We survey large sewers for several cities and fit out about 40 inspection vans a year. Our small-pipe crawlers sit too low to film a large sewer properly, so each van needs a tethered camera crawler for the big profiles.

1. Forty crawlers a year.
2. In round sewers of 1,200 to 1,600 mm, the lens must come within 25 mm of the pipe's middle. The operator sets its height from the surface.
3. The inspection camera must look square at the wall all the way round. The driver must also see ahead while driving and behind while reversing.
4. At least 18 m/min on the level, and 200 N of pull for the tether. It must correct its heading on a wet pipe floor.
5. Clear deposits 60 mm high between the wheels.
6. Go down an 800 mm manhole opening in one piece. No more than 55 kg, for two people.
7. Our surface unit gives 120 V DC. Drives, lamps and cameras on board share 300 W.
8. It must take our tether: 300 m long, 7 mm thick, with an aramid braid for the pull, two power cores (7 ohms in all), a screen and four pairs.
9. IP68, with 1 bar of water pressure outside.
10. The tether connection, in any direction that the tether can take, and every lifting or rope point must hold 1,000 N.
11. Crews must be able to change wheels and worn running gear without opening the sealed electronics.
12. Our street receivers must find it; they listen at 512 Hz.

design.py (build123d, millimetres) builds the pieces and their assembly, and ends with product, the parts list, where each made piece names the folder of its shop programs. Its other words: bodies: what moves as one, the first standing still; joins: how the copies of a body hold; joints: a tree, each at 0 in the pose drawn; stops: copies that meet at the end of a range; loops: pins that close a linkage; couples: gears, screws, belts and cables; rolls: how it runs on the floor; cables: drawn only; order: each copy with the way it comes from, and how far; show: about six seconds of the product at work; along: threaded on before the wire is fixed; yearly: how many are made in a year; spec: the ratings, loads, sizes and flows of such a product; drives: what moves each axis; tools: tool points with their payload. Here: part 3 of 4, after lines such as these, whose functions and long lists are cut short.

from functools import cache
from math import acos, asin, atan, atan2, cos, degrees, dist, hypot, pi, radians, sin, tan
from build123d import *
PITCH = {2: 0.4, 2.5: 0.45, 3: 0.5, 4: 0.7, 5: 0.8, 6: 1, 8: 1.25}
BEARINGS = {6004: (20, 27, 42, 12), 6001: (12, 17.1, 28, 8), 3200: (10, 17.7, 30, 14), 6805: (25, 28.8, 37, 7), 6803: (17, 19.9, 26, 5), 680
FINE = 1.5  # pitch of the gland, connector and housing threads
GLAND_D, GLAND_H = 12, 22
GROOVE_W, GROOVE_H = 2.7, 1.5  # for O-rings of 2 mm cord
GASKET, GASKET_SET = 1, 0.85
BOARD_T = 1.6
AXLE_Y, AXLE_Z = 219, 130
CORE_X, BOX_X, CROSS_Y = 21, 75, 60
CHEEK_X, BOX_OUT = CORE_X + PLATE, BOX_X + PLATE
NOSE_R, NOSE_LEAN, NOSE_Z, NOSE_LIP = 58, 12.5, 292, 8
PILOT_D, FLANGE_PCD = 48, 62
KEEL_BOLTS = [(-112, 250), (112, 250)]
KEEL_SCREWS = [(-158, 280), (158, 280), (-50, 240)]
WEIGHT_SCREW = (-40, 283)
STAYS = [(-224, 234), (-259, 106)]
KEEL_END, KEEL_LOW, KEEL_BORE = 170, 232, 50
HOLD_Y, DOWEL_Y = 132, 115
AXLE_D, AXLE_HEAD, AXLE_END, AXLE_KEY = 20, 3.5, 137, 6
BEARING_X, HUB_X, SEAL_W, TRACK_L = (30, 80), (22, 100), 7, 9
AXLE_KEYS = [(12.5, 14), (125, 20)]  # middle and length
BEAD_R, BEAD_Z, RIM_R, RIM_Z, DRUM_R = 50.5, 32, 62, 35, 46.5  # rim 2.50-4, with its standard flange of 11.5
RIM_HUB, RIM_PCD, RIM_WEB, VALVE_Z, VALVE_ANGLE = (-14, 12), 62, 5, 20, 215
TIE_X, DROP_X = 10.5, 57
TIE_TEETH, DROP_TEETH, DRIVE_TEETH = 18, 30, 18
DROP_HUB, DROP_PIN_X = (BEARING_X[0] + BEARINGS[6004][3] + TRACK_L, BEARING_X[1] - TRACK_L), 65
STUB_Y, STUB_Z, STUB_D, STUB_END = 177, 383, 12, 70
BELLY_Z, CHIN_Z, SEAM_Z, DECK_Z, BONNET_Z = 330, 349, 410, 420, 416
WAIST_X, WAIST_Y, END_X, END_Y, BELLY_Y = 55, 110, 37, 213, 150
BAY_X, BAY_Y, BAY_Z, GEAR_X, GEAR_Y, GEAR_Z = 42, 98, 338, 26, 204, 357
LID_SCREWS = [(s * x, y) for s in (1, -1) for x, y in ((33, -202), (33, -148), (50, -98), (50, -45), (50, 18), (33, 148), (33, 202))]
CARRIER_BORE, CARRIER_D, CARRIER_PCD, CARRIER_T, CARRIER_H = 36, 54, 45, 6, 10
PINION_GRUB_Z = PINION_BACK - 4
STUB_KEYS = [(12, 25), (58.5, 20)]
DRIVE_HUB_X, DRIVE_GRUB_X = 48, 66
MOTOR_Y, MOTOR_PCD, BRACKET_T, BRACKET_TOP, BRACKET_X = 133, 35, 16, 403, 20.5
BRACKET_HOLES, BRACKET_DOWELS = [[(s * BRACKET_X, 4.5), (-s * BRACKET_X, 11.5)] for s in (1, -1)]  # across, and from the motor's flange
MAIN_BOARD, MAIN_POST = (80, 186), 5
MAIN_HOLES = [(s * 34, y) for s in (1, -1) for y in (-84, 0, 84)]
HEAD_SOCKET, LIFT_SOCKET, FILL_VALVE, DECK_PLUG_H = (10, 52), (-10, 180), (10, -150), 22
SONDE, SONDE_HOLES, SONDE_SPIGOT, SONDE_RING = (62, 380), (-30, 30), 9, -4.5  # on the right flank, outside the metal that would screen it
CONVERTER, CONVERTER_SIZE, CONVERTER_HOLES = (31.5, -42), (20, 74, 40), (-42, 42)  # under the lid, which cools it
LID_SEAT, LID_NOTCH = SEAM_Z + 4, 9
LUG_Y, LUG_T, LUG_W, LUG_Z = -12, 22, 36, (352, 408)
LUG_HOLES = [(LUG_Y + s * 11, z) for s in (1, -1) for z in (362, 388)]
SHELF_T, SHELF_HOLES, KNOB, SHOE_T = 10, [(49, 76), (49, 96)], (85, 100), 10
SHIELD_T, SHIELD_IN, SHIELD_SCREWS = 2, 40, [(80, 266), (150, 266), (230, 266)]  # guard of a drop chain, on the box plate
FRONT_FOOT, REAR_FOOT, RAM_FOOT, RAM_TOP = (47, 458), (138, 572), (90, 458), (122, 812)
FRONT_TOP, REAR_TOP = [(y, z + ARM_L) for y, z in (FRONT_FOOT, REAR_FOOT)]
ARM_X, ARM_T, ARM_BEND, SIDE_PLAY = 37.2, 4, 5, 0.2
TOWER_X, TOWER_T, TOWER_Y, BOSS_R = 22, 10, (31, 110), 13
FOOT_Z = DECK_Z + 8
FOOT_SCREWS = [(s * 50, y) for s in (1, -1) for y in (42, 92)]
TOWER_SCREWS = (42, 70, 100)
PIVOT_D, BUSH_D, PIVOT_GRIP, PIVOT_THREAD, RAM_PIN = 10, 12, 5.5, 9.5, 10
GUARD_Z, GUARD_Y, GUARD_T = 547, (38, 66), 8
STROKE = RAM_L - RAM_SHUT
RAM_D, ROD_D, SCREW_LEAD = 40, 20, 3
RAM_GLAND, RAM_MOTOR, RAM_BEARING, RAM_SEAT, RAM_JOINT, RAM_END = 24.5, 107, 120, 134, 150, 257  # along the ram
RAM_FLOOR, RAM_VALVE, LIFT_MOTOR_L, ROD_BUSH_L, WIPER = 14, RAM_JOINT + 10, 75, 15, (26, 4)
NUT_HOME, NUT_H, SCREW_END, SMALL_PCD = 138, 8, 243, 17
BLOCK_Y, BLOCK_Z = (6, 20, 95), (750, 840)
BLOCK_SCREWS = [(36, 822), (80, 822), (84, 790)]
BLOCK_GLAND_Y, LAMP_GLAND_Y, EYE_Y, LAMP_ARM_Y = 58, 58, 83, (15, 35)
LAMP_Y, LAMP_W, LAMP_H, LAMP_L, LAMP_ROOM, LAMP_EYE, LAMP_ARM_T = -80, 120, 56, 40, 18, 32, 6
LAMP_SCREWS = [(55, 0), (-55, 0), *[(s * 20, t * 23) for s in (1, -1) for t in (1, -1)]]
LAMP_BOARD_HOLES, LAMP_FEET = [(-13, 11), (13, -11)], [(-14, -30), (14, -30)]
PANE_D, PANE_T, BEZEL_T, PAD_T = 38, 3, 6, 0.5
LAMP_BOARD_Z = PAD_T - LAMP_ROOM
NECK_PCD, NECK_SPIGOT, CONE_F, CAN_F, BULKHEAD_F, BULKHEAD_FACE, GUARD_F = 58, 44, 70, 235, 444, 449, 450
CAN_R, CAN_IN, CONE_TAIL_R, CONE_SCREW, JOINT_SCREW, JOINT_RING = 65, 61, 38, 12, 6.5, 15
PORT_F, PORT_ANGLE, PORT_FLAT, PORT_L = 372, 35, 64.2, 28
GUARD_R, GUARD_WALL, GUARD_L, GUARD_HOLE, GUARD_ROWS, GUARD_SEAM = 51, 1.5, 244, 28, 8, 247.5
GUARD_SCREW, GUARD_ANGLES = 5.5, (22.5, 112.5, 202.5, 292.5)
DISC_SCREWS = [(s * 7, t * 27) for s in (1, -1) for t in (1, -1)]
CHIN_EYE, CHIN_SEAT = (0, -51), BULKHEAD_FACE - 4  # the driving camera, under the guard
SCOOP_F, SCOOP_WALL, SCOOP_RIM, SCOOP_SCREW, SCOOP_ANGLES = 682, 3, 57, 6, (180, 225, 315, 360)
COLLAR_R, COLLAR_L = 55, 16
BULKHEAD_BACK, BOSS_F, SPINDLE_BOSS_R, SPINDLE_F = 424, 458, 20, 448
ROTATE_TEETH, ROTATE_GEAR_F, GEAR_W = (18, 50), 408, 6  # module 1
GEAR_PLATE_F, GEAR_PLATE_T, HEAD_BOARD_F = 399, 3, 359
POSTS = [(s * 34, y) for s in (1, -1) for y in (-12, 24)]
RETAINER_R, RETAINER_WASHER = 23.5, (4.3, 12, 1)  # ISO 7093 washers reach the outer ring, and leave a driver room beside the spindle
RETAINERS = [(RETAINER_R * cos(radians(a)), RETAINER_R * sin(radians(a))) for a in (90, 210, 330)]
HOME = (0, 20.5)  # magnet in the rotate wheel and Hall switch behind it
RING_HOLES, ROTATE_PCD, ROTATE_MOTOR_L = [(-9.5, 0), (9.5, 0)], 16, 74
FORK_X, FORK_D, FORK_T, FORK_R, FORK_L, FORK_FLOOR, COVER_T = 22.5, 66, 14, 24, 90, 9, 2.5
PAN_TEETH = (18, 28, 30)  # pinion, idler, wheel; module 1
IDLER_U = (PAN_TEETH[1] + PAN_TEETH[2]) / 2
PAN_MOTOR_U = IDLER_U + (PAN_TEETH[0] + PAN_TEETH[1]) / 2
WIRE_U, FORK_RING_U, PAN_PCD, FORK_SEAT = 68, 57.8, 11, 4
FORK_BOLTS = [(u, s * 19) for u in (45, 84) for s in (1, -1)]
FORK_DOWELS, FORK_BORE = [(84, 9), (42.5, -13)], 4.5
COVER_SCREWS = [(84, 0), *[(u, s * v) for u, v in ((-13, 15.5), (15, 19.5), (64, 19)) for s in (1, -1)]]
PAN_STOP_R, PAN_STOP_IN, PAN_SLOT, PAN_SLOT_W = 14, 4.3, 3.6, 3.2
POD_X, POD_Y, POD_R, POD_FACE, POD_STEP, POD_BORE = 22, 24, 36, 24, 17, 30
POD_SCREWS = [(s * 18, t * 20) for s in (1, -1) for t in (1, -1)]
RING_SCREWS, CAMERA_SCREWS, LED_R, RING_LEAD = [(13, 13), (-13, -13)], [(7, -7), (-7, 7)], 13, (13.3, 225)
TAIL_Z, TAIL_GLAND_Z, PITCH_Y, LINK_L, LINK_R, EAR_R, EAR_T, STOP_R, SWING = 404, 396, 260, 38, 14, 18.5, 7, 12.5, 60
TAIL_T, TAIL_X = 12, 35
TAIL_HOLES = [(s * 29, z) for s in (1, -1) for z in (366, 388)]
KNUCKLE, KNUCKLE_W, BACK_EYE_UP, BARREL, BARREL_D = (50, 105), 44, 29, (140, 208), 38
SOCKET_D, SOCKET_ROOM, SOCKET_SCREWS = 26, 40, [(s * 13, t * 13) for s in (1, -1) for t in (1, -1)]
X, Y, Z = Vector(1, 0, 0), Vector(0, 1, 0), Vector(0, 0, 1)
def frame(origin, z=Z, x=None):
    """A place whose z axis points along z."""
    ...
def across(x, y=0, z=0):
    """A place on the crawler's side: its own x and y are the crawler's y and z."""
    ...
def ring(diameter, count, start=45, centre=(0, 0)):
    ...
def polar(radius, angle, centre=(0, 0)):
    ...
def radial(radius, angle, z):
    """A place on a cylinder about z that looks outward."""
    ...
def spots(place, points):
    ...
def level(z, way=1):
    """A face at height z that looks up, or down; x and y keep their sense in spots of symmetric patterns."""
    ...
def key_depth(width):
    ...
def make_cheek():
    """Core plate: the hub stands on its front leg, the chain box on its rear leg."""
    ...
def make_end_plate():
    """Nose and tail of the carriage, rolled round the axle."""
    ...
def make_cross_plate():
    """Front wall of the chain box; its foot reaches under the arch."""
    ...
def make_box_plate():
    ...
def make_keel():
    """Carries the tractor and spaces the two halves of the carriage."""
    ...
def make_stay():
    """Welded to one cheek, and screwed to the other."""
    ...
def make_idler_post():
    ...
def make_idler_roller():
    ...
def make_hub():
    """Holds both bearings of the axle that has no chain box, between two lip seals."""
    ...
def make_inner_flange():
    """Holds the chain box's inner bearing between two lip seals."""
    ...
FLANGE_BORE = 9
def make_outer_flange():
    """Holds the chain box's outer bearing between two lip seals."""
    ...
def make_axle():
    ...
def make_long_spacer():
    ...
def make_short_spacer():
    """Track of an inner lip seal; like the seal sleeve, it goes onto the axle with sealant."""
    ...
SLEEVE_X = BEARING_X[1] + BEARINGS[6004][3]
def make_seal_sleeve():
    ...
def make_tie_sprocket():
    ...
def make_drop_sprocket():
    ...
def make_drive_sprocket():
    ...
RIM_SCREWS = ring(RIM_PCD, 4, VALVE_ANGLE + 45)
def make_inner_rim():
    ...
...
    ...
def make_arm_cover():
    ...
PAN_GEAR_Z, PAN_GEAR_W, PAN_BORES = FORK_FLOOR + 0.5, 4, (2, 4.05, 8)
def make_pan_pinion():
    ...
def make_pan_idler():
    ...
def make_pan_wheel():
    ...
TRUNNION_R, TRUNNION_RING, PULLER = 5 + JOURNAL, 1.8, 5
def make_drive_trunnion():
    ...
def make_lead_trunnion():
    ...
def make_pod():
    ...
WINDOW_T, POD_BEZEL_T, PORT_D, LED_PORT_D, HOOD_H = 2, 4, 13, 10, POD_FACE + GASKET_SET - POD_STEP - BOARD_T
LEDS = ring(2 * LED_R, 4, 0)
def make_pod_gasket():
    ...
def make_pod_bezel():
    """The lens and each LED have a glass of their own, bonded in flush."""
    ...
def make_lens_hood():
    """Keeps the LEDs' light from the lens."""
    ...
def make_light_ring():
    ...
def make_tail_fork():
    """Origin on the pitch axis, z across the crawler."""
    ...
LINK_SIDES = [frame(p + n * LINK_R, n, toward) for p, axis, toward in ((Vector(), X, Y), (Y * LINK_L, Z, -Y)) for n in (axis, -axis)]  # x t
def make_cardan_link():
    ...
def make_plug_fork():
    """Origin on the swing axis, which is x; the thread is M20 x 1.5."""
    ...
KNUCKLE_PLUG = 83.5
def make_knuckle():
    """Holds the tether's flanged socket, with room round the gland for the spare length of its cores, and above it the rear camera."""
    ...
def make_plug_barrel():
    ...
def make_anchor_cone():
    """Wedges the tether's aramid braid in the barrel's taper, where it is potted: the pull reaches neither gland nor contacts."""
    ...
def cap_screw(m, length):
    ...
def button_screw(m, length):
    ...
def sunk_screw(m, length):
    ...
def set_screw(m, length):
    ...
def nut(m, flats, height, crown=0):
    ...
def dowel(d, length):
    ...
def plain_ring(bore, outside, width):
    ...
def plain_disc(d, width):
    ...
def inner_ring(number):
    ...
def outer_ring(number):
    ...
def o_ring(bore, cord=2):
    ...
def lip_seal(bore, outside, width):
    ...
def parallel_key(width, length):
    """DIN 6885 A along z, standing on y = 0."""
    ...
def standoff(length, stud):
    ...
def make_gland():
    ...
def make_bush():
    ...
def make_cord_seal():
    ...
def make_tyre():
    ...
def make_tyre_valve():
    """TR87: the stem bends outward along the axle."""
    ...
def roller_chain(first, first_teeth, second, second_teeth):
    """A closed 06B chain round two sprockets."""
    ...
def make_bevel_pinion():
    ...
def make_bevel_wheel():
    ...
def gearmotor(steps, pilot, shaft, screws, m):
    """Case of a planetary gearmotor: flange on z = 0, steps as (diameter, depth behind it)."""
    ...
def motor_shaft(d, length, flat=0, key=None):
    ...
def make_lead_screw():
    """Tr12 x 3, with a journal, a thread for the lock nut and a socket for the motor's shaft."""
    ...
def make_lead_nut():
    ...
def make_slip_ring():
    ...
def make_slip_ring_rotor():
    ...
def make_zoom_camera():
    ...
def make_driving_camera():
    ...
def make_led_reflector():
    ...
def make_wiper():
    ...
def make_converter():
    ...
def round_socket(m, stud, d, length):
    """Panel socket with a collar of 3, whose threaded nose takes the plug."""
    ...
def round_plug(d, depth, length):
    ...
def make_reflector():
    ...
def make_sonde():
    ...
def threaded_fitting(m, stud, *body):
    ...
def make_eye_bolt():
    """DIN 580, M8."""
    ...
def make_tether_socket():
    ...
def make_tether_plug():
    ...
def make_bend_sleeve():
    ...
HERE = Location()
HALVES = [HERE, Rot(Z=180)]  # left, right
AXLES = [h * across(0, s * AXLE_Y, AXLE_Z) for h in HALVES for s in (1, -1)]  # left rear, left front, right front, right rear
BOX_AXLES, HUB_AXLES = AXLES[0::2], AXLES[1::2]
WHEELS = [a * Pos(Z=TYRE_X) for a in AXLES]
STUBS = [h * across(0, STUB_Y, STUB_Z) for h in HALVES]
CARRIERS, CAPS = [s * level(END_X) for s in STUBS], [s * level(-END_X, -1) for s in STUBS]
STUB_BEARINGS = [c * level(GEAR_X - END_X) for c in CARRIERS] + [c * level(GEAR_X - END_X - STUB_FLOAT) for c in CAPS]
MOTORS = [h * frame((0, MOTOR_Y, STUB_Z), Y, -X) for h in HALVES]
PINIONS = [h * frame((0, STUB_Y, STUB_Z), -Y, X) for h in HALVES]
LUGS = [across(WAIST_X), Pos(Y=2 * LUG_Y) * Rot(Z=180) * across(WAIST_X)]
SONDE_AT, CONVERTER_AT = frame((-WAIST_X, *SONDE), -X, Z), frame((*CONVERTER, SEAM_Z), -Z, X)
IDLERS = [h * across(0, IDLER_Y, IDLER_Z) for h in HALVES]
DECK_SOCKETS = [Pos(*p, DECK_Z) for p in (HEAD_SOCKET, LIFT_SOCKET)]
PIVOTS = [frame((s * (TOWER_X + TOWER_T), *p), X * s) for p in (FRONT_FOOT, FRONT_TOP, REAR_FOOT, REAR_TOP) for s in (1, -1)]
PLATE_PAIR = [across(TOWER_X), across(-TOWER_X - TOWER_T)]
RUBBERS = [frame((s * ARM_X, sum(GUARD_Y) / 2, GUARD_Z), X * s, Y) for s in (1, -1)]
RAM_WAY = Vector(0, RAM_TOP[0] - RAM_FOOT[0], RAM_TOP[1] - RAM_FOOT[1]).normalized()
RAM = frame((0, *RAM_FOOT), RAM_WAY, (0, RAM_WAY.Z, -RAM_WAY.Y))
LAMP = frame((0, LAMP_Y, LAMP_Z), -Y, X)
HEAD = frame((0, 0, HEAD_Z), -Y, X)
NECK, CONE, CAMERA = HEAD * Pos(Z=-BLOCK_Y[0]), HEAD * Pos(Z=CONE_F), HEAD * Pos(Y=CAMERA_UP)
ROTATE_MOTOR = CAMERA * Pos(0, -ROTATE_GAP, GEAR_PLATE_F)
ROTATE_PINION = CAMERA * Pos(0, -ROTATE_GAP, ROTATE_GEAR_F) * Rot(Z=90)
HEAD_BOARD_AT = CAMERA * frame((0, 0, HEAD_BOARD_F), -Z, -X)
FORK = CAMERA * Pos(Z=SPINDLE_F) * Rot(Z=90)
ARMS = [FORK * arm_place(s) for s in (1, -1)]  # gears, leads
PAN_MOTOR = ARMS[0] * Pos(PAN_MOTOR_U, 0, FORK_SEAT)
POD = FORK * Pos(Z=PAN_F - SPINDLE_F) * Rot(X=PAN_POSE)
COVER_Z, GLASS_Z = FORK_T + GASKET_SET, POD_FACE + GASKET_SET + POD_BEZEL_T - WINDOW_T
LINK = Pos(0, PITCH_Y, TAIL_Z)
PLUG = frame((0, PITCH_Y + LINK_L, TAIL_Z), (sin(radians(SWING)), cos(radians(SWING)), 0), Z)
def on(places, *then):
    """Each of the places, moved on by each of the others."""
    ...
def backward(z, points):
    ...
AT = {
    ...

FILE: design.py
    "Stay": on(HALVES, *[frame((CORE_X, -y, z), -X) for y, z in STAYS]),
    "Stay screw": on(HALVES, *spots(across(CHEEK_X), STAYS)),
    "Keel bolt": on(HALVES, *spots(across(CHEEK_X), KEEL_BOLTS)),
    "Keel screw": on(HALVES, *spots(across(CHEEK_X), KEEL_SCREWS)),
    "Ballast screw": on(HALVES, across(CORE_X, *WEIGHT_SCREW)),
    "Tractor bolt": on(HALVES, frame((0, HOLD_Y, KEEL_LOW + KEEL_BORE), -Z)),
    "Keel dowel": on(HALVES, frame((0, DOWEL_Y, BELLY_Z + 10), -Z)),
    # axles and wheels
    "Hub": on(HUB_AXLES, level(CHEEK_X)),
    "Inner flange": on(BOX_AXLES, level(CHEEK_X)),
    "Outer flange": on(BOX_AXLES, level(BOX_OUT)),
    "Hub screw": on(AXLES, *backward(CORE_X, ring(FLANGE_PCD, 4, 0))),
    "Flange screw": on(BOX_AXLES, *spots(level(HUB_X[1] - FLANGE_BORE), ring(FLANGE_PCD, 4))),
    "Axle bearing inner ring": on(AXLES, *map(level, BEARING_X)),
    "Axle bearing outer ring": on(AXLES, *map(level, BEARING_X)),
    "Axle seal": on(AXLES, level(HUB_X[1], -1)),
    "Inner seal": on(AXLES, level(HUB_X[0])),
    "Box seal": on(BOX_AXLES, level(DROP_HUB[0], -1), level(DROP_HUB[1])),
    "Axle": AXLES,
    "Tie key": on(AXLES, Pos(0, AXLE_D / 2 - key_depth(AXLE_KEY), AXLE_KEYS[0][0])),
    "Wheel key": on(AXLES, Pos(0, AXLE_D / 2 - key_depth(AXLE_KEY), AXLE_KEYS[1][0])),
    "Tie sprocket": AXLES,
    "Drop sprocket": BOX_AXLES,
    "Sprocket pin": on(BOX_AXLES, radial(-16, 90, DROP_PIN_X)),
    "Long spacer": on(HUB_AXLES, level(BEARING_X[0] + BEARINGS[6004][3])),
    "Short spacer": on(AXLES, level(BEARING_X[0] - TRACK_L)) + on(BOX_AXLES, level(DROP_HUB[0] - TRACK_L), level(DROP_HUB[1])),
    "Seal sleeve": on(AXLES, level(SLEEVE_X)),
    "Inner rim": WHEELS,
    "Outer rim": WHEELS,
    "Tyre": WHEELS,
    "Tyre valve": on(WHEELS, radial(DRUM_R, VALVE_ANGLE, VALVE_Z) * Rot(Y=180)),
    "Rim screw": on(WHEELS, *spots(level(RIM_WEB), RIM_SCREWS)),
    "Wheel washer": on(WHEELS, level(RIM_HUB[1])),
    "Wheel bolt": on(WHEELS, level(RIM_HUB[1] + 4)),
    "Tie chain": on(HALVES, across(TIE_X)),
    "Idler post": on(IDLERS, level(CORE_X, -1)),
    "Idler roller": on(IDLERS, level(CORE_X - 0.2, -1)),
    "Idler washer": on(IDLERS, level(CHEEK_X)),
    "Idler screw": on(IDLERS, level(CHEEK_X + 1.6)),
    "Drop chain": on(HALVES, across(DROP_X)),
    "Shelf": on(HALVES, Pos(Z=BELLY_Z - SHELF_T)),
    "Shelf screw": on(HALVES, *backward(BELLY_Z - SHELF_T, SHELF_HOLES)),
    "Tension shoe": on(HALVES, Pos(Z=BELLY_Z)),
    "Clamp knob": on(HALVES, Pos(*KNOB, BELLY_Z + SHOE_T)),
    "Chain guard": on(HALVES, across(BOX_OUT)),
    "Chain guard screw": on(HALVES, *spots(across(BOX_OUT + SHIELD_T), SHIELD_SCREWS)),
    # tractor
    "Tractor housing": [HERE],
    "Lid": [HERE],
    "Lid seal": [level(SEAM_Z - GROOVE_H)],
    "Lid screw": spots(level(LID_SEAT), LID_SCREWS),
    "Fill valve": [Pos(*FILL_VALVE, BONNET_Z), RAM * radial(RAM_FLAT, 0, RAM_VALVE)],
    "Sonde": [SONDE_AT],
    "Sonde ring": [SONDE_AT * level(SONDE_RING)],
    "Sonde screw": spots(SONDE_AT * level(3), [(0, y) for y in SONDE_HOLES]),
    "Converter": [CONVERTER_AT],
    "Converter screw": spots(CONVERTER_AT * level(3), [(0, y) for y in CONVERTER_HOLES]),
    "Deck socket": DECK_SOCKETS,
    "Deck plug": on(DECK_SOCKETS, level(3)),
    "Seal carrier": CARRIERS,
    "Bearing cap": CAPS,
    "Carrier ring": on(CARRIERS + CAPS, level(-4.5)),
    "Carrier screw": on(CARRIERS + CAPS, *spots(level(CARRIER_T), ring(CARRIER_PCD, 4))),
    "Stub bearing inner ring": STUB_BEARINGS,
    "Stub bearing outer ring": STUB_BEARINGS,
    "Stub ring": on(CARRIERS, level(STUB_RING)),
    "Stub seal": on(CARRIERS, level(CARRIER_H, -1)),
    "Stub shaft": STUBS,
    "Stub key": on(STUBS, Pos(0, STUB_D / 2 - key_depth(4), STUB_KEYS[0][0])),
    "Sprocket key": on(STUBS, Pos(0, STUB_D / 2 - key_depth(4), STUB_KEYS[1][0])),
    "Bevel wheel": STUBS,
    "Bevel pinion": PINIONS,
    "Pinion set screw": on(PINIONS, radial(8, 270, PINION_GRUB_Z)),
    "Pinion bearing inner ring": on(MOTORS, level(BRACKET_T - BEARINGS[6803][3])),
    "Pinion bearing outer ring": on(MOTORS, level(BRACKET_T - BEARINGS[6803][3])),
    "Drive sprocket": STUBS,
    "Sprocket set screw": on(STUBS, radial(STUB_D / 2 + 8, 0, DRIVE_GRUB_X)),
    "Drive motor": MOTORS,
    "Drive motor shaft": MOTORS,
    "Motor bracket": MOTORS,
    "Drive motor screw": on(MOTORS, *spots(level(BRACKET_T), ring(MOTOR_PCD, 4))),
    "Bracket screw": on(HALVES, *[Pos(x, MOTOR_Y + z, BRACKET_TOP) for x, z in BRACKET_HOLES]),
    "Bracket dowel": on(HALVES, *[Pos(x, MOTOR_Y + z, GEAR_Z - 8) for x, z in BRACKET_DOWELS]),
    "Main board": [level(BAY_Z + MAIN_POST)],
    "Board post": spots(level(BAY_Z), MAIN_HOLES),
    "Main board screw": spots(level(BAY_Z + MAIN_POST + BOARD_T), MAIN_HOLES),
    "Lowering lug": LUGS,
    "Lug screw": on(LUGS, *spots(level(LUG_T - LUG_BORE), LUG_HOLES)),
    "Lowering stud": on(LUGS, frame((LUG_Y, LUG_Z[1], LUG_T / 2), Y)),
    "Gland": [frame((0, END_Y, TAIL_GLAND_Z), Y, Z), RAM * radial(RAM_FLAT, 0, RAM_GLAND),
              frame((0, BLOCK_GLAND_Y, BLOCK_Z[0]), -Z), Pos(0, LAMP_GLAND_Y, BLOCK_Z[1]), LAMP * level(-LAMP_L, -1), PLUG * level(KNUCKLE[0] + 12)],
    # lift
    "Lift foot": [HERE],
    "Foot screw": spots(level(FOOT_Z), FOOT_SCREWS),
    "Tower": PLATE_PAIR,
    "Tower screw": backward(DECK_Z, [(s * (TOWER_X + TOWER_T / 2), y) for s in (1, -1) for y in TOWER_SCREWS]),
    "Front arm": [across(0, *FRONT_FOOT)],
    "Rear arm": [frame((0, *REAR_FOOT), -X, -Y)],
    "Rubbing block": RUBBERS,
    "Rubbing block screw": on(RUBBERS, *[Pos(y - sum(GUARD_Y) / 2, 0, GUARD_T) for y in GUARD_Y]),
    "Bush": on(PIVOTS, level(SIDE_PLAY)),
    "Pivot screw": PIVOTS,
    "Ram can": [RAM],
    "Ram tube": [RAM],
    "Ram ring": [RAM * level(RAM_JOINT - 1.75)],
    "Rod ring": [RAM * level(ROD_RING)],
    "Rod bush": [RAM * level(NUT_TOP)],
    "Rod wiper": [RAM * level(RAM_END - WIPER[1])],
    "Nut buffer": [RAM * level(RAM_SEAT)],
    "Lift sensor": [RAM * level(RAM_FLOOR)],
    "Motor mount": [RAM * level(RAM_MOTOR)],
    "Lift motor": [RAM * level(RAM_MOTOR)],
    "Lift motor shaft": [RAM * level(RAM_MOTOR)],
    "Lift motor screw": spots(RAM * level(RAM_MOTOR + MOUNT_FLOOR), ring(SMALL_PCD, 3, 0)),
    "Screw bearing inner ring": [RAM * level(RAM_BEARING)],
    "Screw bearing outer ring": [RAM * level(RAM_BEARING)],
    "Lead screw": [RAM],
    "Screw lock nut": [RAM * level(RAM_BEARING, -1)],
    "Lead nut": [RAM * level(NUT_HOME + STROKE)],
    "Ram rod": [RAM * level(NUT_HOME + STROKE + NUT_H)],
    "Rod spacer": [frame((s * (ROD_D / 2 + 0.15), *RAM_TOP), X * s) for s in (1, -1)],
    "Ram pin": [across(-30, *p) for p in (RAM_FOOT, RAM_TOP)],
    "Head cheek": PLATE_PAIR,
    "Head block": [HERE],
    "Block screw": [frame((s * (TOWER_X + TOWER_T), *p), X * s) for s in (1, -1) for p in BLOCK_SCREWS],
    "Rope eye": [Pos(0, EYE_Y, BLOCK_Z[1])],
    # lamp
    "Lamp arm": [level(BLOCK_Z[1])],
    "Lamp arm screw": spots(level(BLOCK_Z[1] + LAMP_ARM_T), [(0, y) for y in LAMP_ARM_Y]),
    "Lamp foot screw": backward(BLOCK_Z[1], [(x, LAMP_Y - z) for x, z in LAMP_FEET]),
    "Lamp housing": [LAMP],
    "Thermal pad": [LAMP * level(-LAMP_ROOM)],
    "Lamp board": [LAMP * level(LAMP_BOARD_Z)],
    "Lamp board screw": spots(LAMP * level(LAMP_BOARD_Z + BOARD_T), LAMP_BOARD_HOLES),
    "Reflector": spots(LAMP * level(LAMP_BOARD_Z + BOARD_T), LAMP_EYES),
    "Lamp gasket": [LAMP],
    "Lamp pane": spots(LAMP * level(GASKET_SET), LAMP_EYES),
    "Lamp bezel": [LAMP * level(GASKET_SET)],
    "Bezel screw": spots(LAMP * level(GASKET_SET + BEZEL_T), LAMP_SCREWS),
    # head
    "Neck": [NECK],
    "Neck screw": spots(NECK * level(NECK_FLANGE), ring(NECK_PCD, 4)),
    "Neck ring": [NECK * level(-5.5)],
    "Neck socket": [NECK * level(NECK_END)],
    "Neck plug": [NECK * level(NECK_END + 3)],
    "Cone ring": [CONE * level(NECK_RING)],
    "Tail cone": [CONE],
    "Cone screw": [CONE * radial(CONE_TAIL_R - CONE_BORE, a, CONE_SCREW) for a in NECK_ANGLES],
    "Camera can": [HEAD * level(CAN_F) * Rot(Z=PORT_ANGLE)],
    "Can ring": [HEAD * level(f) for f in (CAN_F + JOINT_RING, BULKHEAD_F - JOINT_RING)],
    "Can screw": [HEAD * radial(CAN_R, a, f) for f in (CAN_F + JOINT_SCREW, BULKHEAD_F - JOINT_SCREW) for a in JOINT_ANGLES],
    "Pressure indicator": [HEAD * radial(PORT_FLAT, PORT_ANGLE, PORT_F)],
    "Indicator nut": [HEAD * radial(CAN_IN - 0.47, PORT_ANGLE, PORT_F) * Rot(X=180)],
    "Bulkhead": [HEAD],
    "Driving camera": [HEAD * Pos(*CHIN_EYE, CHIN_SEAT)],
    "Camera nut": [HEAD * frame((*CHIN_EYE, BULKHEAD_BACK), -Z, X)],
    "Guard disc": [FORK * level(GUARD_F - SPINDLE_F)],
    "Disc screw": on([FORK], *backward(GUARD_F - SPINDLE_F, DISC_SCREWS)),
    "Guard": [CAMERA * level(GUARD_F)],
    "Guard screw": [CAMERA * radial(GUARD_R, a, GUARD_F + GUARD_SCREW) for a in GUARD_ANGLES],
    "Scoop": [CAMERA * level(SCOOP_F)],
    "Scoop screw": [CAMERA * radial(COLLAR_R - 0.5, a, SCOOP_F + SCOOP_SCREW) for a in SCOOP_ANGLES],
    "Scoop nut": [CAMERA * radial(GUARD_R - GUARD_WALL - 0.07, a, SCOOP_F + SCOOP_SCREW) * Rot(X=180) for a in SCOOP_ANGLES],
    "Spindle bearing inner ring": [CAMERA * level(f) for f in (SPINDLE_F - BEARINGS[6805][3], BULKHEAD_BACK)],
    "Spindle bearing outer ring": [CAMERA * level(f) for f in (SPINDLE_F - BEARINGS[6805][3], BULKHEAD_BACK)],
    "Bearing spacer": [CAMERA * level(BULKHEAD_BACK + BEARINGS[6805][3])],
    "Retaining washer": on([CAMERA], *backward(BULKHEAD_BACK, RETAINERS)),
    "Retaining screw": on([CAMERA], *backward(BULKHEAD_BACK - RETAINER_WASHER[2], RETAINERS)),
    "Spindle": [FORK],
    "Spindle ring": [FORK * level(SPINDLE_RING)],
    "Rotate wheel": [CAMERA * level(ROTATE_GEAR_F)],
    "Wheel set screw": [CAMERA * radial(16.48, a, ROTATE_GEAR_F + WHEEL_GRUB) for a in (0, 90)],
    "Home magnet": [CAMERA * Pos(*HOME, ROTATE_GEAR_F)],
    "Home switch": [CAMERA * frame((*HOME, GEAR_PLATE_F), -Z)],
    "Rotate pinion": [ROTATE_PINION],
    "Rotate set screw": [ROTATE_PINION * radial(6.5, 0, PINION_GRUB)],
    "Gear plate": [CAMERA * level(GEAR_PLATE_F)],
    "Gear post": on([CAMERA], *backward(BULKHEAD_BACK, POSTS)),
    "Head board post": on([CAMERA], *backward(GEAR_PLATE_F, POSTS)),
    "Rotate motor": [ROTATE_MOTOR],
    "Rotate motor shaft": [ROTATE_MOTOR * Rot(Z=90)],
    "Rotate motor screw": spots(ROTATE_MOTOR * level(GEAR_PLATE_T), ring(ROTATE_PCD, 2, 0)),
    "Slip ring": [CAMERA * level(GEAR_PLATE_F)],
    "Slip ring rotor": [CAMERA * level(GEAR_PLATE_F)],
    "Slip ring screw": on([CAMERA], *backward(GEAR_PLATE_F - 2, RING_HOLES)),
    "Head board": [HEAD_BOARD_AT],
    "Head board screw": spots(HEAD_BOARD_AT * level(BOARD_T), POSTS),
    "Fork arm": ARMS,
    "Arm dowel": on(ARMS, *spots(level(-4.8), FORK_DOWELS)),
    "Arm ring": on(ARMS, Pos(FORK_RING_U, 0, -0.4)),
    "Arm gasket": on(ARMS, level(FORK_T)),
    "Arm cover": on(ARMS, level(COVER_Z)),
    "Arm screw": on(ARMS, *spots(level(FORK_T - FORK_BORE), FORK_BOLTS)),
    "Cover screw": on(ARMS, *spots(level(COVER_Z + COVER_T), COVER_SCREWS)),
    "Pan motor": [PAN_MOTOR],
    "Pan motor shaft": [PAN_MOTOR],
    "Pan motor screw": spots(PAN_MOTOR * level(PAN_HEADS - FORK_SEAT), ring(PAN_PCD, 2, 90)),
    "Pan pinion": [ARMS[0] * Pos(PAN_MOTOR_U, 0, PAN_GEAR_Z)],
    "Pan idler": [ARMS[0] * Pos(IDLER_U, 0, PAN_GEAR_Z) * Rot(Z=180 / PAN_TEETH[1])],
    "Pan wheel": [ARMS[0] * level(PAN_GEAR_Z)],
    "Idler pin": [ARMS[0] * Pos(IDLER_U, 0, FORK_FLOOR - 5.3)],
    "Drive trunnion": ARMS[:1],
    "Lead trunnion": ARMS[1:],
    "Trunnion ring": on(ARMS, level(TRUNNION_RING)),
    "Pan bearing inner ring": on(ARMS, level(FORK_SEAT)),
    "Pan bearing outer ring": on(ARMS, level(FORK_SEAT)),
    "Pod": [POD],
    "Pan stop pin": [POD * frame((PAN_STOP_IN - POD_X, 0, -PAN_STOP_R), -X)],
    "Light ring": [POD * level(POD_STEP)],
    "Zoom camera": [POD * level(POD_STEP)],
    "Light ring screw": spots(POD * level(POD_STEP + BOARD_T), CAMERA_SCREWS + RING_SCREWS),
    "LED reflector": spots(POD * level(POD_STEP + BOARD_T), LEDS),
    "Lens hood": [POD * level(POD_STEP + BOARD_T)],
    "Pod gasket": [POD * level(POD_FACE)],
    "Pod window": [POD * level(GLASS_Z)],
    "LED window": spots(POD * level(GLASS_Z), LEDS),
    "Pod bezel": [POD * level(POD_FACE + GASKET_SET)],
    "Pod screw": spots(POD * level(GLASS_Z + WINDOW_T), POD_SCREWS),
    # cable joint and plug
    "Tail fork": [across(0, PITCH_Y, TAIL_Z)],
    "Tail screw": [frame((x, END_Y + TAIL_T, z), Y) for x, z in TAIL_HOLES],
    "Cardan link": [LINK],
    "Joint screw": on([LINK], *LINK_SIDES),
    "Stop pin": [LINK * side * Pos(STOP_R, 0, -7) for side in LINK_SIDES],
    "Plug fork": [PLUG],
    "Knuckle": [PLUG],
    "Knuckle ring": [PLUG * level(KNUCKLE[0] + 0.4)],
    "Knuckle plug": [PLUG * frame((-22, 0, KNUCKLE_PLUG), -X)],
    "Rear camera": [PLUG * Pos(BACK_EYE_UP, 0, KNUCKLE[1])],
    "Tether socket": [PLUG * level(KNUCKLE[1])],
    "Socket screw": spots(PLUG * level(KNUCKLE[1] + 4), SOCKET_SCREWS),
    "Tether plug": [PLUG * level(KNUCKLE[1] + 12)],
    "Plug barrel": [PLUG * level(BARREL[0])],
    "Barrel ring": [PLUG * level(BARREL[0] + ARM_GROOVE / 2)],
    "Anchor cone": [PLUG * level(BARREL[0])],
    "Bend sleeve": [PLUG * level(BARREL[1])],
}


def placed(name, piece):
    return [place * piece for place in AT[name]]


if __name__ == "__main__":
    assembly = Compound(children=[
        *placed("Cheek", make_cheek()),  # Cheek
        *placed("End plate", make_end_plate()),  # End plate
        *placed("Cross plate", make_cross_plate()),  # Cross plate
        *placed("Box plate", make_box_plate()),  # Box plate
        *placed("Keel", make_keel()),  # Keel
        *placed("Stay", make_stay()),  # Stay
        *placed("Stay screw", cap_screw(6, 16)),  # Stay screw
        *placed("Keel bolt", cap_screw(8, 16)),  # Keel bolt
        *placed("Keel screw", button_screw(6, 16)),  # Keel screw
        *placed("Ballast screw", cap_screw(8, 10)),  # Ballast screw
        *placed("Tractor bolt", cap_screw(8, 60)),  # Tractor bolt
        *placed("Keel dowel", dowel(6, 20)),  # Keel dowel
        *placed("Hub", make_hub()),  # Hub
        *placed("Inner flange", make_inner_flange()),  # Inner flange
        *placed("Outer flange", make_outer_flange()),  # Outer flange
        *placed("Hub screw", sunk_screw(5, 16)),  # Hub screw
        *placed("Flange screw", cap_screw(5, 16)),  # Flange screw
        *placed("Axle bearing inner ring", inner_ring(6004)),  # Axle bearing inner ring
        *placed("Axle bearing outer ring", outer_ring(6004)),  # Axle bearing outer ring
        *placed("Axle seal", lip_seal(25, 42, SEAL_W)),  # Axle seal
        *placed("Inner seal", lip_seal(25, 42, SEAL_W)),  # Inner seal
        *placed("Box seal", lip_seal(25, 42, SEAL_W)),  # Box seal
        *placed("Axle", make_axle()),  # Axle
        *placed("Tie key", parallel_key(AXLE_KEY, AXLE_KEYS[0][1])),  # Tie key
        *placed("Wheel key", parallel_key(AXLE_KEY, AXLE_KEYS[1][1])),  # Wheel key
        *placed("Tie sprocket", make_tie_sprocket()),  # Tie sprocket
        *placed("Drop sprocket", make_drop_sprocket()),  # Drop sprocket
        *placed("Sprocket pin", dowel(6, 32)),  # Sprocket pin
        *placed("Long spacer", make_long_spacer()),  # Long spacer
        *placed("Short spacer", make_short_spacer()),  # Short spacer
        *placed("Seal sleeve", make_seal_sleeve()),  # Seal sleeve
        *placed("Inner rim", make_inner_rim()),  # Inner rim
        *placed("Outer rim", make_outer_rim()),  # Outer rim
        *placed("Tyre", make_tyre()),  # Tyre
        *placed("Tyre valve", make_tyre_valve()),  # Tyre valve
        *placed("Rim screw", cap_screw(6, 16)),  # Rim screw
        *placed("Wheel washer", make_wheel_washer()),  # Wheel washer
        *placed("Wheel bolt", cap_screw(8, 20)),  # Wheel bolt
        *placed("Tie chain", roller_chain((AXLE_Y, AXLE_Z), TIE_TEETH, (-AXLE_Y, AXLE_Z), TIE_TEETH)),  # Tie chain
        *placed("Idler post", make_idler_post()),  # Idler post
        *placed("Idler roller", make_idler_roller()),  # Idler roller
        *placed("Idler washer", plain_ring(8.4, 16, 1.6)),  # Idler washer
        *placed("Idler screw", cap_screw(8, 20)),  # Idler screw
        *placed("Drop chain", roller_chain((STUB_Y, STUB_Z), DRIVE_TEETH, (AXLE_Y, AXLE_Z), DROP_TEETH)),  # Drop chain
        *placed("Shelf", make_shelf()),  # Shelf
        *placed("Shelf screw", cap_screw(5, 20)),  # Shelf screw
        *placed("Tension shoe", make_tension_shoe()),  # Tension shoe
        *placed("Clamp knob", make_clamp_knob()),  # Clamp knob
        *placed("Chain guard", make_chain_guard()),  # Chain guard
        *placed("Chain guard screw", button_screw(5, 8)),  # Chain guard screw
        *placed("Tractor housing", make_tractor_housing()),  # Tractor housing
        *placed("Lid", make_lid()),  # Lid
        *placed("Lid seal", make_cord_seal()),  # Lid seal
        *placed("Lid screw", button_screw(4, 10)),  # Lid screw
        *placed("Fill valve", threaded_fitting(8, 6, (7, 0), (7, 3, 0.5), (4.5, 3), (4.5, 8, 1), (0, 8))),  # Fill valve
        *placed("Sonde", make_sonde()),  # Sonde
        *placed("Sonde ring", o_ring(6.5, 1.5)),  # Sonde ring
        *placed("Sonde screw", cap_screw(3, 8)),  # Sonde screw
        *placed("Converter", make_converter()),  # Converter
        *placed("Converter screw", cap_screw(3, 8)),  # Converter screw
        *placed("Deck socket", round_socket(GLAND_D, 8, 10, 8)),  # Deck socket
        *placed("Deck plug", round_plug(10, 8, DECK_PLUG_H - 3)),  # Deck plug
        *placed("Seal carrier", make_seal_carrier()),  # Seal carrier
        *placed("Bearing cap", make_bearing_cap()),  # Bearing cap
        *placed("Carrier ring", o_ring(33, 2)),  # Carrier ring
        *placed("Carrier screw", cap_screw(4, 12)),  # Carrier screw
        *placed("Stub bearing inner ring", inner_ring(6001)),  # Stub bearing inner ring
        *placed("Stub bearing outer ring", outer_ring(6001)),  # Stub bearing outer ring
        *placed("Stub ring", o_ring(12, 2)),  # Stub ring
        *placed("Stub seal", lip_seal(STUB_D, 22, 6)),  # Stub seal
        *placed("Stub shaft", make_stub_shaft()),  # Stub shaft
        *placed("Stub key", parallel_key(4, STUB_KEYS[0][1])),  # Stub key
        *placed("Sprocket key", parallel_key(4, STUB_KEYS[1][1])),  # Sprocket key
        *placed("Bevel wheel", make_bevel_wheel()),  # Bevel wheel
        *placed("Bevel pinion", make_bevel_pinion()),  # Bevel pinion
        *placed("Pinion set screw", set_screw(3, 3)),  # Pinion set screw
        *placed("Pinion bearing inner ring", inner_ring(6803)),  # Pinion bearing inner ring
        *placed("Pinion bearing outer ring", outer_ring(6803)),  # Pinion bearing outer ring
        *placed("Drive sprocket", make_drive_sprocket()),  # Drive sprocket
        *placed("Sprocket set screw", set_screw(4, 8)),  # Sprocket set screw
        *placed("Drive motor", gearmotor([(42, 56), (32, 113), (30, 128)], 23.9, 10, ring(MOTOR_PCD, 4), 4)),  # Drive motor
        *placed("Drive motor shaft", motor_shaft(10, 26, key=3)),  # Drive motor shaft
        *placed("Motor bracket", make_motor_bracket()),  # Motor bracket
        *placed("Drive motor screw", button_screw(4, 22)),  # Drive motor screw
        *placed("Bracket screw", cap_screw(5, 55)),  # Bracket screw
        *placed("Bracket dowel", dowel(5, 50)),  # Bracket dowel
        *placed("Main board", make_main_board()),  # Main board
        *placed("Board post", standoff(MAIN_POST, 4)),  # Board post
        *placed("Main board screw", cap_screw(3, 5)),  # Main board screw
        *placed("Lowering lug", make_lowering_lug()),  # Lowering lug
        *placed("Lug screw", cap_screw(5, 20)),  # Lug screw

        *placed("Lowering stud", make_lowering_stud()),  # Lowering stud
        *placed("Gland", make_gland()),  # Gland
        *placed("Lift foot", make_lift_foot()),  # Lift foot
        *placed("Foot screw", cap_screw(5, 30)),  # Foot screw
        *placed("Tower", make_tower()),  # Tower
        *placed("Tower screw", sunk_screw(5, 20)),  # Tower screw
        *placed("Front arm", make_front_arm()),  # Front arm
        *placed("Rear arm", make_rear_arm()),  # Rear arm
        *placed("Rubbing block", make_rubbing_block()),  # Rubbing block
        *placed("Rubbing block screw", button_screw(4, 12)),  # Rubbing block screw
        *placed("Bush", make_bush()),  # Bush
        *placed("Pivot screw", make_pivot_screw()),  # Pivot screw
        *placed("Ram can", make_ram_can()),  # Ram can
        *placed("Ram tube", make_ram_tube()),  # Ram tube
        *placed("Ram ring", o_ring(32, 2)),  # Ram ring
        *placed("Rod ring", o_ring(20, 2)),  # Rod ring
        *placed("Rod bush", plain_ring(ROD_D + 0.06, 23, ROD_BUSH_L)),  # Rod bush
        *placed("Rod wiper", make_wiper()),  # Rod wiper
        *placed("Nut buffer", plain_ring(19, 22.8, NUT_HOME - RAM_SEAT)),  # Nut buffer
        *placed("Lift sensor", plain_disc(21.9, 4)),  # Lift sensor
        *placed("Motor mount", make_motor_mount()),  # Motor mount
        *placed("Lift motor", gearmotor([(26, 33), (25.8, LIFT_MOTOR_L)], 10.9, 6, ring(SMALL_PCD, 3, 0), 2.5)),  # Lift motor
        *placed("Lift motor shaft", motor_shaft(6, 17, 11)),  # Lift motor shaft
        *placed("Lift motor screw", cap_screw(2.5, 8)),  # Lift motor screw
        *placed("Screw bearing inner ring", inner_ring(3200)),  # Screw bearing inner ring
        *placed("Screw bearing outer ring", outer_ring(3200)),  # Screw bearing outer ring
        *placed("Lead screw", make_lead_screw()),  # Lead screw
        *placed("Screw lock nut", nut(10, 16, 5)),  # Screw lock nut
        *placed("Lead nut", make_lead_nut()),  # Lead nut
        *placed("Ram rod", make_ram_rod()),  # Ram rod
        *placed("Rod spacer", make_rod_spacer()),  # Rod spacer
        *placed("Ram pin", dowel(10, 60)),  # Ram pin
        *placed("Head cheek", make_head_cheek()),  # Head cheek
        *placed("Head block", make_head_block()),  # Head block
        *placed("Block screw", button_screw(6, 20)),  # Block screw
        *placed("Rope eye", make_eye_bolt()),  # Rope eye
        *placed("Lamp arm", make_lamp_arm()),  # Lamp arm
        *placed("Lamp arm screw", button_screw(6, 16)),  # Lamp arm screw
        *placed("Lamp foot screw", button_screw(5, 16)),  # Lamp foot screw
        *placed("Lamp housing", make_lamp_housing()),  # Lamp housing
        *placed("Thermal pad", lamp_insert(PAD_T)),  # Thermal pad
        *placed("Lamp board", make_lamp_board()),  # Lamp board
        *placed("Lamp board screw", cap_screw(3, 6)),  # Lamp board screw
        *placed("Reflector", make_reflector()),  # Reflector
        *placed("Lamp gasket", make_lamp_gasket()),  # Lamp gasket
        *placed("Lamp pane", plain_disc(PANE_D, PANE_T)),  # Lamp pane
        *placed("Lamp bezel", make_lamp_bezel()),  # Lamp bezel
        *placed("Bezel screw", button_screw(3, 12)),  # Bezel screw
        *placed("Neck", make_neck()),  # Neck
        *placed("Neck screw", cap_screw(5, 16)),  # Neck screw
        *placed("Neck ring", o_ring(27, 2)),  # Neck ring
        *placed("Neck socket", round_socket(20, 10, 16, 10)),  # Neck socket
        *placed("Neck plug", round_plug(16, 10, NECK_PLUG_L)),  # Neck plug
        *placed("Cone ring", o_ring(41, 2)),  # Cone ring
        *placed("Tail cone", make_tail_cone()),  # Tail cone
        *placed("Cone screw", sunk_screw(5, 20)),  # Cone screw
        *placed("Camera can", make_camera_can()),  # Camera can
        *placed("Can ring", o_ring(119, 2)),  # Can ring
        *placed("Can screw", sunk_screw(4, 8)),  # Can screw
        *placed("Pressure indicator", threaded_fitting(GLAND_D, 8, (13, 0), (13, 2.5, 1), (0, 2.5))),  # Pressure indicator
        *placed("Indicator nut", nut(GLAND_D, 15, 3)),  # Indicator nut
        *placed("Bulkhead", make_bulkhead()),  # Bulkhead
        *placed("Driving camera", make_driving_camera()),  # Driving camera
        *placed("Camera nut", nut(GLAND_D, 15, 3)),  # Camera nut
        *placed("Guard disc", make_guard_disc()),  # Guard disc
        *placed("Disc screw", sunk_screw(4, 20)),  # Disc screw
        *placed("Guard", make_guard()),  # Guard
        *placed("Guard screw", button_screw(4, 8)),  # Guard screw
        *placed("Scoop", make_scoop()),  # Scoop
        *placed("Scoop screw", button_screw(3, 10)),  # Scoop screw
        *placed("Scoop nut", nut(3, 5.5, 2.4, 4)),  # Scoop nut
        *placed("Spindle bearing inner ring", inner_ring(6805)),  # Spindle bearing inner ring
        *placed("Spindle bearing outer ring", outer_ring(6805)),  # Spindle bearing outer ring
        *placed("Bearing spacer", make_bearing_spacer()),  # Bearing spacer
        *placed("Retaining washer", plain_ring(*RETAINER_WASHER)),  # Retaining washer
        *placed("Retaining screw", button_screw(4, 8)),  # Retaining screw
        *placed("Spindle", make_spindle()),  # Spindle
        *placed("Spindle ring", o_ring(26, 2)),  # Spindle ring
        *placed("Rotate wheel", make_rotate_wheel()),  # Rotate wheel
        *placed("Wheel set screw", set_screw(4, 4)),  # Wheel set screw
        *placed("Home magnet", plain_disc(4, 2)),  # Home magnet
        *placed("Home switch", threaded_fitting(4, 7, (3.5, 0), (3.5, 10, 0.5), (0, 10))),  # Home switch
        *placed("Rotate pinion", make_rotate_pinion()),  # Rotate pinion
        *placed("Rotate set screw", set_screw(3, 5)),  # Rotate set screw
        *placed("Gear plate", make_gear_plate()),  # Gear plate
        *placed("Gear post", standoff(BULKHEAD_BACK - GEAR_PLATE_F - GEAR_PLATE_T, 6)),  # Gear post
        *placed("Head board post", standoff(GEAR_PLATE_F - HEAD_BOARD_F, 8)),  # Head board post
        *placed("Rotate motor", gearmotor([(22, 38), (21, ROTATE_MOTOR_L)], 9.9, 4, ring(ROTATE_PCD, 2, 0), 2)),  # Rotate motor
        *placed("Rotate motor shaft", motor_shaft(4, 21, 10)),  # Rotate motor shaft
        *placed("Rotate motor screw", cap_screw(2, 6)),  # Rotate motor screw
        *placed("Slip ring", make_slip_ring()),  # Slip ring
        *placed("Slip ring rotor", make_slip_ring_rotor()),  # Slip ring rotor
        *placed("Slip ring screw", cap_screw(2, 5)),  # Slip ring screw
        *placed("Head board", make_head_board()),  # Head board
        *placed("Head board screw", cap_screw(3, 6)),  # Head board screw
        *placed("Fork arm", make_fork_arm()),  # Fork arm
        *placed("Arm dowel", dowel(3, 8)),  # Arm dowel
        *placed("Arm ring", o_ring(31, 1.5)),  # Arm ring
        *placed("Arm gasket", make_arm_gasket()),  # Arm gasket
        *placed("Arm cover", make_arm_cover()),  # Arm cover
        *placed("Arm screw", cap_screw(3, 16)),  # Arm screw
        *placed("Cover screw", button_screw(3, 8)),  # Cover screw
        *placed("Pan motor", gearmotor([(16, 22), (15.5, 46)], 5.9, 3, ring(PAN_PCD, 2, 90), 2)),  # Pan motor
        *placed("Pan motor shaft", motor_shaft(3, PAN_GEAR_Z + PAN_GEAR_W - FORK_SEAT, PAN_GEAR_W + 0.1)),  # Pan motor shaft
        *placed("Pan motor screw", cap_screw(2, 6)),  # Pan motor screw
        *placed("Pan pinion", make_pan_pinion()),  # Pan pinion
        *placed("Pan idler", make_pan_idler()),  # Pan idler
        *placed("Pan wheel", make_pan_wheel()),  # Pan wheel
        *placed("Idler pin", dowel(4, 10)),  # Idler pin
        *placed("Drive trunnion", make_drive_trunnion()),  # Drive trunnion
        *placed("Lead trunnion", make_lead_trunnion()),  # Lead trunnion
        *placed("Trunnion ring", o_ring(7.5, 1.5)),  # Trunnion ring
        *placed("Pan bearing inner ring", inner_ring(6800)),  # Pan bearing inner ring
        *placed("Pan bearing outer ring", outer_ring(6800)),  # Pan bearing outer ring
        *placed("Pod", make_pod()),  # Pod
        *placed("Pan stop pin", dowel(3, 8)),  # Pan stop pin
        *placed("Light ring", make_light_ring()),  # Light ring
        *placed("Zoom camera", make_zoom_camera()),  # Zoom camera
        *placed("Light ring screw", cap_screw(2, 6)),  # Light ring screw
        *placed("LED reflector", make_led_reflector()),  # LED reflector
        *placed("Lens hood", make_lens_hood()),  # Lens hood
        *placed("Pod gasket", make_pod_gasket()),  # Pod gasket
        *placed("Pod window", plain_disc(PORT_D, WINDOW_T)),  # Pod window
        *placed("LED window", plain_disc(LED_PORT_D, WINDOW_T)),  # LED window
        *placed("Pod bezel", make_pod_bezel()),  # Pod bezel
        *placed("Pod screw", button_screw(2.5, 10)),  # Pod screw
        *placed("Tail fork", make_tail_fork()),  # Tail fork
        *placed("Tail screw", cap_screw(5, 20)),  # Tail screw
        *placed("Cardan link", make_cardan_link()),  # Cardan link
        *placed("Joint screw", make_joint_screw()),  # Joint screw
        *placed("Stop pin", dowel(6, 12)),  # Stop pin
        *placed("Plug fork", make_plug_fork()),  # Plug fork
        *placed("Knuckle", make_knuckle()),  # Knuckle
        *placed("Knuckle ring", o_ring(22, 1.5)),  # Knuckle ring
        *placed("Knuckle plug", threaded_fitting(8, 8, (6.5, 0), (6.5, 2.5, 0.8), (0, 2.5))),  # Knuckle plug
        *placed("Rear camera", threaded_fitting(16, 17, (10.5, 0), (10.5, 9, 1), (7, 9), (7, 8), (0, 8))),  # Rear camera
        *placed("Tether socket", make_tether_socket()),  # Tether socket
        *placed("Socket screw", cap_screw(3, 10)),  # Socket screw
        *placed("Tether plug", make_tether_plug()),  # Tether plug
        *placed("Plug barrel", make_plug_barrel()),  # Plug barrel
        *placed("Barrel ring", o_ring(30, 1.5)),  # Barrel ring
        *placed("Anchor cone", make_anchor_cone()),  # Anchor cone
        *placed("Bend sleeve", make_bend_sleeve()),  # Bend sleeve
    ])


# ================================================================ product
ALLOY, SHEET_STEEL, BAR_STEEL, TRACK_STEEL = "aluminium 6061-T6", "stainless steel 304", "stainless steel 303", "stainless steel 316"
STEEL, SILVER, DARK, GREY = "stainless steel", "aluminium", "#2c3242 anodised aluminium", "#4d5670 anodised aluminium"
DRIVE_MOTOR = "DC gear motor 42 mm, 36 V 100 W, 74:1, 10 N m, with encoder"
LIFT_MOTOR = "DC gear motor 26 mm, 36 V 20 W, 53:1, 1.1 N m"
TURN_MOTOR = "DC gear motor 22 mm, 12 V 4 W, 370:1, 0.7 N m, with slip clutch 1 N m and encoder"
SWING_MOTOR = "DC gear motor 16 mm, 12 V 2 W, 690:1, 0.35 N m, with encoder"
THRUST_BEARING = "double-row angular contact ball bearing 3200-2RS, 10x30x14, 4.5 kN static"
LEAD_SCREW, SLIP_RING = "lead screw Tr12x3 with bronze nut", "capsule slip ring 12.5 mm, 12 ways, 2 A"


def made(folder, material, finish):
    return {"folder": folder, "material": material, "finish": finish, **({"threads": PLANNED[folder]} if folder in PLANNED else {})}


def screw(name):
    return {"bought": name, "finish": STEEL, "material": "stainless steel 316"}


steel = screw


def rubber(name, grams, material="rubber NBR"):
    return {"bought": name, "material": material, "finish": "black rubber", "grams": grams}


def glass(name, grams):
    return {"bought": name, "material": "glass", "finish": "clear", "grams": grams}


def unit(name, finish, grams, *threads):
    return {"bought": name, "finish": finish, "grams": grams, **({"threads": list(threads)} if threads else {})}


def thread(is_male, d, start, end, pitch=None):
    return {"male": is_male, "d": d, "pitch": pitch or PITCH[d], "from": list(start), "to": list(end)}


def male(d, pitch, tip):
    return thread(True, d, (0, 0, 0), (0, 0, tip), pitch)


def flange_threads(points, m):
    return [thread(False, m, (*p, 0), (*p, -2.2 * m)) for p in points]


def post(length, stud):
    return unit(f"hexagon spacer M3 x {length}, male and female", "brass", 0.2 * length, male(3, 0.5, -stud), thread(False, 3, (0, 0, length), (0, 0, max(1, length - 8))))


# Threads between two made pieces.
PLANNED = {
    "clamp_knob": [male(6, 1, -19)], "shelf": [thread(False, 6, (*KNOB, 0), (*KNOB, SHELF_T))],
    "lowering_stud": [male(8, 1.25, -15)], "lowering_lug": [thread(False, 8, (LUG_Y, LUG_Z[1], LUG_T / 2), (LUG_Y, LUG_Z[1] - 17, LUG_T / 2))],
    "pivot_screw": [male(8, 1.25, -PIVOT_THREAD)], "joint_screw": [male(8, 1.25, -PIVOT_THREAD)], "tower": [thread(False, 8, (*p, 0), (*p, TOWER_T)) for p in (FRONT_FOOT, REAR_FOOT)],
    "head_cheek": [thread(False, 8, (*p, 0), (*p, TOWER_T)) for p in (FRONT_TOP, REAR_TOP)],
    "cardan_link": [thread(False, 8, (-LINK_R, 0, 0), (LINK_R, 0, 0)), thread(False, 8, (0, LINK_L, -LINK_R), (0, LINK_L, LINK_R))],
    "ram_can": [thread(False, RAM_THREAD, (0, 0, RAM_SEAT), (0, 0, RAM_JOINT - 3.5), FINE)], "ram_tube": [thread(True, RAM_THREAD, (0, 0, RAM_SEAT), (0, 0, RAM_JOINT - 3.5), FINE)],
    "plug_fork": [thread(True, 20, (0, 0, KNUCKLE[0] + 3), (0, 0, KNUCKLE[0] + 12), FINE)], "knuckle": [thread(False, 20, (0, 0, KNUCKLE[0]), (0, 0, KNUCKLE[0] + 15), FINE)],
}


def copies(*names):
    return [f"{name}-{k + 1}" for name in names for k in range(len(AT[name]))]


def share(k, parts, *names):
    """The k-th of so many equal shares of each piece's copies."""
    return [c for name in names for n in [len(AT[name]) // parts] for c in copies(name)[k * n:k * n + n]]


def place_of(copy):
    name, _, number = copy.rpartition("-")
    return AT[name][int(number) - 1]


def xyz(v):
    return [round(c, 4) for c in Vector(v)]


def point(place, *p):
    return xyz((place * Pos(*p)).position)


def way(place, v=Z):
    return xyz((place * Pos(v)).position - place.position)


def put(names, travel, direction=None):
    """Steps that bring copies in from one direction, or each along its own axis (against it, if travel is negative)."""
    ways = {}
    for name in [names] if isinstance(names, str) else names:
        ways.setdefault(tuple(xyz(direction) if direction else way(place_of(name), Z if travel > 0 else -Z)), []).append(name)
    return [{"put": group, "from": list(w), "travel": abs(travel)} for w, group in ways.items()]


def first(*names):
    return [{"put": list(names)}]


def aside(name, *steps):
    return [{"group": name, "steps": joined(*steps)}]


def joined(*steps):
    return [step for several in steps for step in several]


def bearing(name, number):
    return [f"{name} inner ring-{number}", f"{name} outer ring-{number}"]


def stub_steps(k):
    """Each bearing is pressed on by its inner ring. For the stub's second one, the shaft's end stands on an anvil in the cap's open bore."""
    n, out, inward = k + 1, way(STUBS[k]), way(STUBS[k], -Z)
    return joined(
        aside(f"stub {n}", first(f"Stub shaft-{n}"), put(bearing("Stub bearing", n + 2), 15), put(f"Stub key-{n}", 10, Z)),
        put(f"Bevel wheel-{n}", 60, Z), put(f"@stub {n}", 115, inward), put(bearing("Stub bearing", n), 50),
        aside(f"carrier {n}", first(f"Seal carrier-{n}"), put(f"Stub ring-{n}", 15), put(f"Stub seal-{n}", -12), put(f"Carrier ring-{n}", -15)),
        put(f"@carrier {n}", 50, out), put(share(k, 4, "Carrier screw"), 18),
        aside(f"cap {n}", first(f"Bearing cap-{n}"), put(f"Carrier ring-{n + 2}", -15)),
        put(f"@cap {n}", 25, inward), put(share(k + 2, 4, "Carrier screw"), 18),
        put(f"Sprocket key-{n}", 10, Z), put(f"Drive sprocket-{n}", 30), put(f"Sprocket set screw-{n}", 15),
        aside(f"pinion {n}", first(f"Bevel pinion-{n}"), put(bearing("Pinion bearing", n), -18)),
        aside(f"motor {n}", first(*share(k, 2, "Drive motor", "Drive motor shaft")), put(f"Motor bracket-{n}", 35), put(share(k, 2, "Drive motor screw"), 40),
              put(f"@pinion {n}", 28, way(MOTORS[k])), put(f"Pinion set screw-{n}", 25)),
        [{"put": [f"@motor {n}"], "path": [way(MOTORS[k], -Z * 9), [0, 0, 70]]}], put(share(k, 2, "Bracket dowel"), 60), put(share(k, 2, "Bracket screw"), 65))


def axle_steps(k):
    """Axle k of the four goes in from the middle plane, with its key and tie sprocket."""
    n = k + 1
    return joined(aside(f"axle {n}", first(f"Axle-{n}"), put(f"Tie key-{n}", 10, Z), put(f"Tie sprocket-{n}", 140)), put(f"@axle {n}", 145, way(AXLES[k], -Z)))


def half_steps(k):
    n, box, hub, out = k + 1, 2 * k, 2 * k + 1, way(AXLES[2 * k])
    slide_in = lambda name, first_move: [{"put": [name], "path": [way(AXLES[box], Z * first_move), way(HALVES[k], (0, *polar(240, 90 + NOSE_LEAN)))]}]
    return joined(aside(
        f"half {n}", first(f"Cheek-{n}"), put(share(k, 2, "Stay"), 10), put(f"Cross plate-{n}", 15, out), put(f"End plate-{n}", 40, way(HALVES[k], Y - Z)), put(f"Box plate-{n}", 15, out),
        put(f"Hub-{n}", 10), put(share(hub, 4, "Hub screw"), 20), put(bearing("Axle bearing", 2 * hub + 1), -28), put(f"Long spacer-{n}", 75), put(bearing("Axle bearing", 2 * hub + 2), 25),
        put(f"Inner seal-{hub + 1}", -12), put(f"Short spacer-{hub + 1}", -14),
        aside(f"inner flange {n}", first(f"Inner flange-{n}"), put(bearing("Axle bearing", 2 * box + 1), -28), put(f"Inner seal-{box + 1}", -12), put(f"Short spacer-{box + 1}", -14),
              put(f"Box seal-{box + 1}", -12), put(f"Short spacer-{box + 5}", 14)),
        slide_in(f"@inner flange {n}", 7), put(share(box, 4, "Hub screw"), 20), slide_in(f"Drop sprocket-{n}", 2),
        axle_steps(box), axle_steps(hub), put(f"Sprocket pin-{n}", 200), put(f"Short spacer-{box + 6}", 70),
        aside(f"outer flange {n}", first(f"Outer flange-{n}"), put(f"Box seal-{box + 2}", -12)), put(f"@outer flange {n}", 70, out),
        put(share(k, 2, "Flange screw"), 25), put(bearing("Axle bearing", 2 * box + 2), 60),
        put(share(k, 2, "Seal sleeve"), 50), put(share(k, 2, "Axle seal"), -50), put(share(k, 2, "Wheel key"), 10, Z),
        [{"put": [f"Tie chain-{n}"], "in_place": "opened"}], aside(f"idler {n}", first(f"Idler post-{n}"), put(f"Idler roller-{n}", -20)), put(f"@idler {n}", 25, way(AXLES[box], -Z)),
        put(f"Idler washer-{n}", 8), put(f"Idler screw-{n}", 25)),
        put(f"@half {n}", 130, out), put(share(k, 2, "Keel bolt", "Keel screw"), 22))


def wheel_steps(k):
    n = k + 1
    return joined(aside(f"wheel {n}", first(f"Inner rim-{n}"), put(f"Tyre-{n}", 70), put(f"Outer rim-{n}", 50), put(f"Tyre valve-{n}", 8), put(share(k, 4, "Rim screw"), 45)),
                  put(f"@wheel {n}", 60, way(WHEELS[k])), put(f"Wheel washer-{n}", 35), put(f"Wheel bolt-{n}", 45))


TRACTOR_STEPS = joined(
    first("Tractor housing-1"), put(copies("Board post"), 85), put("Main board-1", 80), put(copies("Main board screw"), 80), stub_steps(0), stub_steps(1), put("Gland-1", 12), put("Lid seal-1", 6),
    aside("sonde", first("Sonde-1"), put("Sonde ring-1", -8)), put("@sonde", 12, -X), put(copies("Sonde screw"), 12),
    aside("lid", first("Lid-1"), put(copies("Deck socket") + ["Fill valve-1"], 12), put("Converter-1", 10), put(copies("Converter screw"), 45)), put("@lid", 50, Z), put(copies("Lid screw"), 20),
    put(copies("Lowering lug"), 10), put(copies("Lug screw"), 30), put(copies("Lowering stud"), 20), put(copies("Shelf"), 10, -Z), put(copies("Shelf screw"), 25),
    put(copies("Keel dowel"), 15), put("Keel-1", 20, -Z), put(copies("Tractor bolt"), 115), put(copies("Ballast screw"), 15))
RAM_STEPS = joined(
    aside("screw drive", first("Lift motor-1", "Lift motor shaft-1"), put("Motor mount-1", 22), put(copies("Lift motor screw"), 35)),
    aside("thrust bearing", first(*bearing("Screw bearing", 1)), put("Nut buffer-1", 8)),
    aside("screw", first("Lead screw-1", "Lead nut-1"), put("@thrust bearing", 28, -RAM_WAY), put("Screw lock nut-1", 12)),
    aside("tube", first("Ram tube-1"), put("Rod bush-1", -115), put("Rod ring-1", 15), put("Rod wiper-1", 10), put("Ram ring-1", -20), put("Fill valve-2", 10), put("Ram rod-1", 35), put("@screw", 115, -RAM_WAY)),
    aside("ram", first("Ram can-1"), put("Lift sensor-1", 140), put("@screw drive", 125, RAM_WAY), put("@tube", 45, RAM_WAY), put("Gland-2", 12)))
LIFT_STEPS = joined(
    RAM_STEPS, aside("tower", first("Lift foot-1"), put(copies("Tower"), 30, Z), put(copies("Tower screw"), 25), put("@ram", 140, RAM_WAY), put("Ram pin-1", 70)),
    put("@tower", 30, Z), put(copies("Foot screw"), 35), put(copies("Deck plug"), 15),
    aside("front arm", first("Front arm-1"), put(share(0, 2, "Bush"), -8), put(copies("Rubbing block"), 10), put(copies("Rubbing block screw"), 16)),
    put("@front arm", 70, -Y), put(copies("Pivot screw")[:2], 18),
    aside("bracket", first("Head block-1"), put(copies("Head cheek"), 30, Y), put(copies("Block screw"), 25), put(["Gland-3", "Gland-4", "Rope eye-1"], 15)),
    put("@bracket", 130, Z), put(copies("Pivot screw")[2:4], 18), put(copies("Rod spacer"), 45, Y), put("Ram pin-2", 70),
    aside("rear arm", first("Rear arm-1"), put(share(1, 2, "Bush"), -8)), put("@rear arm", 45, Y), put(copies("Pivot screw")[4:8], 18))
POD_STEPS = joined(
    aside("camera block", first("Zoom camera-1"), put("Light ring-1", 10), put(share(0, 2, "Light ring screw"), 10), put(copies("LED reflector", "Lens hood"), 10)),
    aside("pod face", first("Pod bezel-1"), put(copies("Pod window", "LED window"), 6)),
    aside("pod", first("Pod-1"), put("@camera block", 50, way(POD)), put(share(1, 2, "Light ring screw"), 15), put("Pod gasket-1", 8), put("@pod face", 8, way(POD)), put(copies("Pod screw"), 14),
          put("Pan stop pin-1", 10)),
    aside("gear arm", first("Fork arm-1"), put(["Pan motor-1", "Pan motor shaft-1"], -18), put(copies("Pan motor screw"), 16), put("Idler pin-1", 15), put("Pan pinion-1", 10)),
    aside("drive trunnion", first("Drive trunnion-1"), put("Trunnion ring-1", -12)), aside("lead trunnion", first("Lead trunnion-1"), put("Trunnion ring-2", -12)),
    aside("fork", first("Spindle-1"), put("Guard disc-1", -60), put(copies("Disc screw"), 25), put(copies("Arm dowel"), 10), put(copies("Arm ring"), 6), put("@gear arm", 50, way(ARMS[0])),
          put("@pod", 80, -Y), put("Fork arm-2", 10), put(copies("Arm screw"), 22),
          put("@drive trunnion", 25, way(ARMS[0])), put("@lead trunnion", 25, way(ARMS[1])), put(bearing("Pan bearing", 1), 15), put(bearing("Pan bearing", 2), 15),
          put("Pan wheel-1", 10), put("Pan idler-1", 10), put(copies("Arm gasket"), 6), put(copies("Arm cover"), 6), put(copies("Cover screw"), 12), put("Spindle ring-1", -50)))
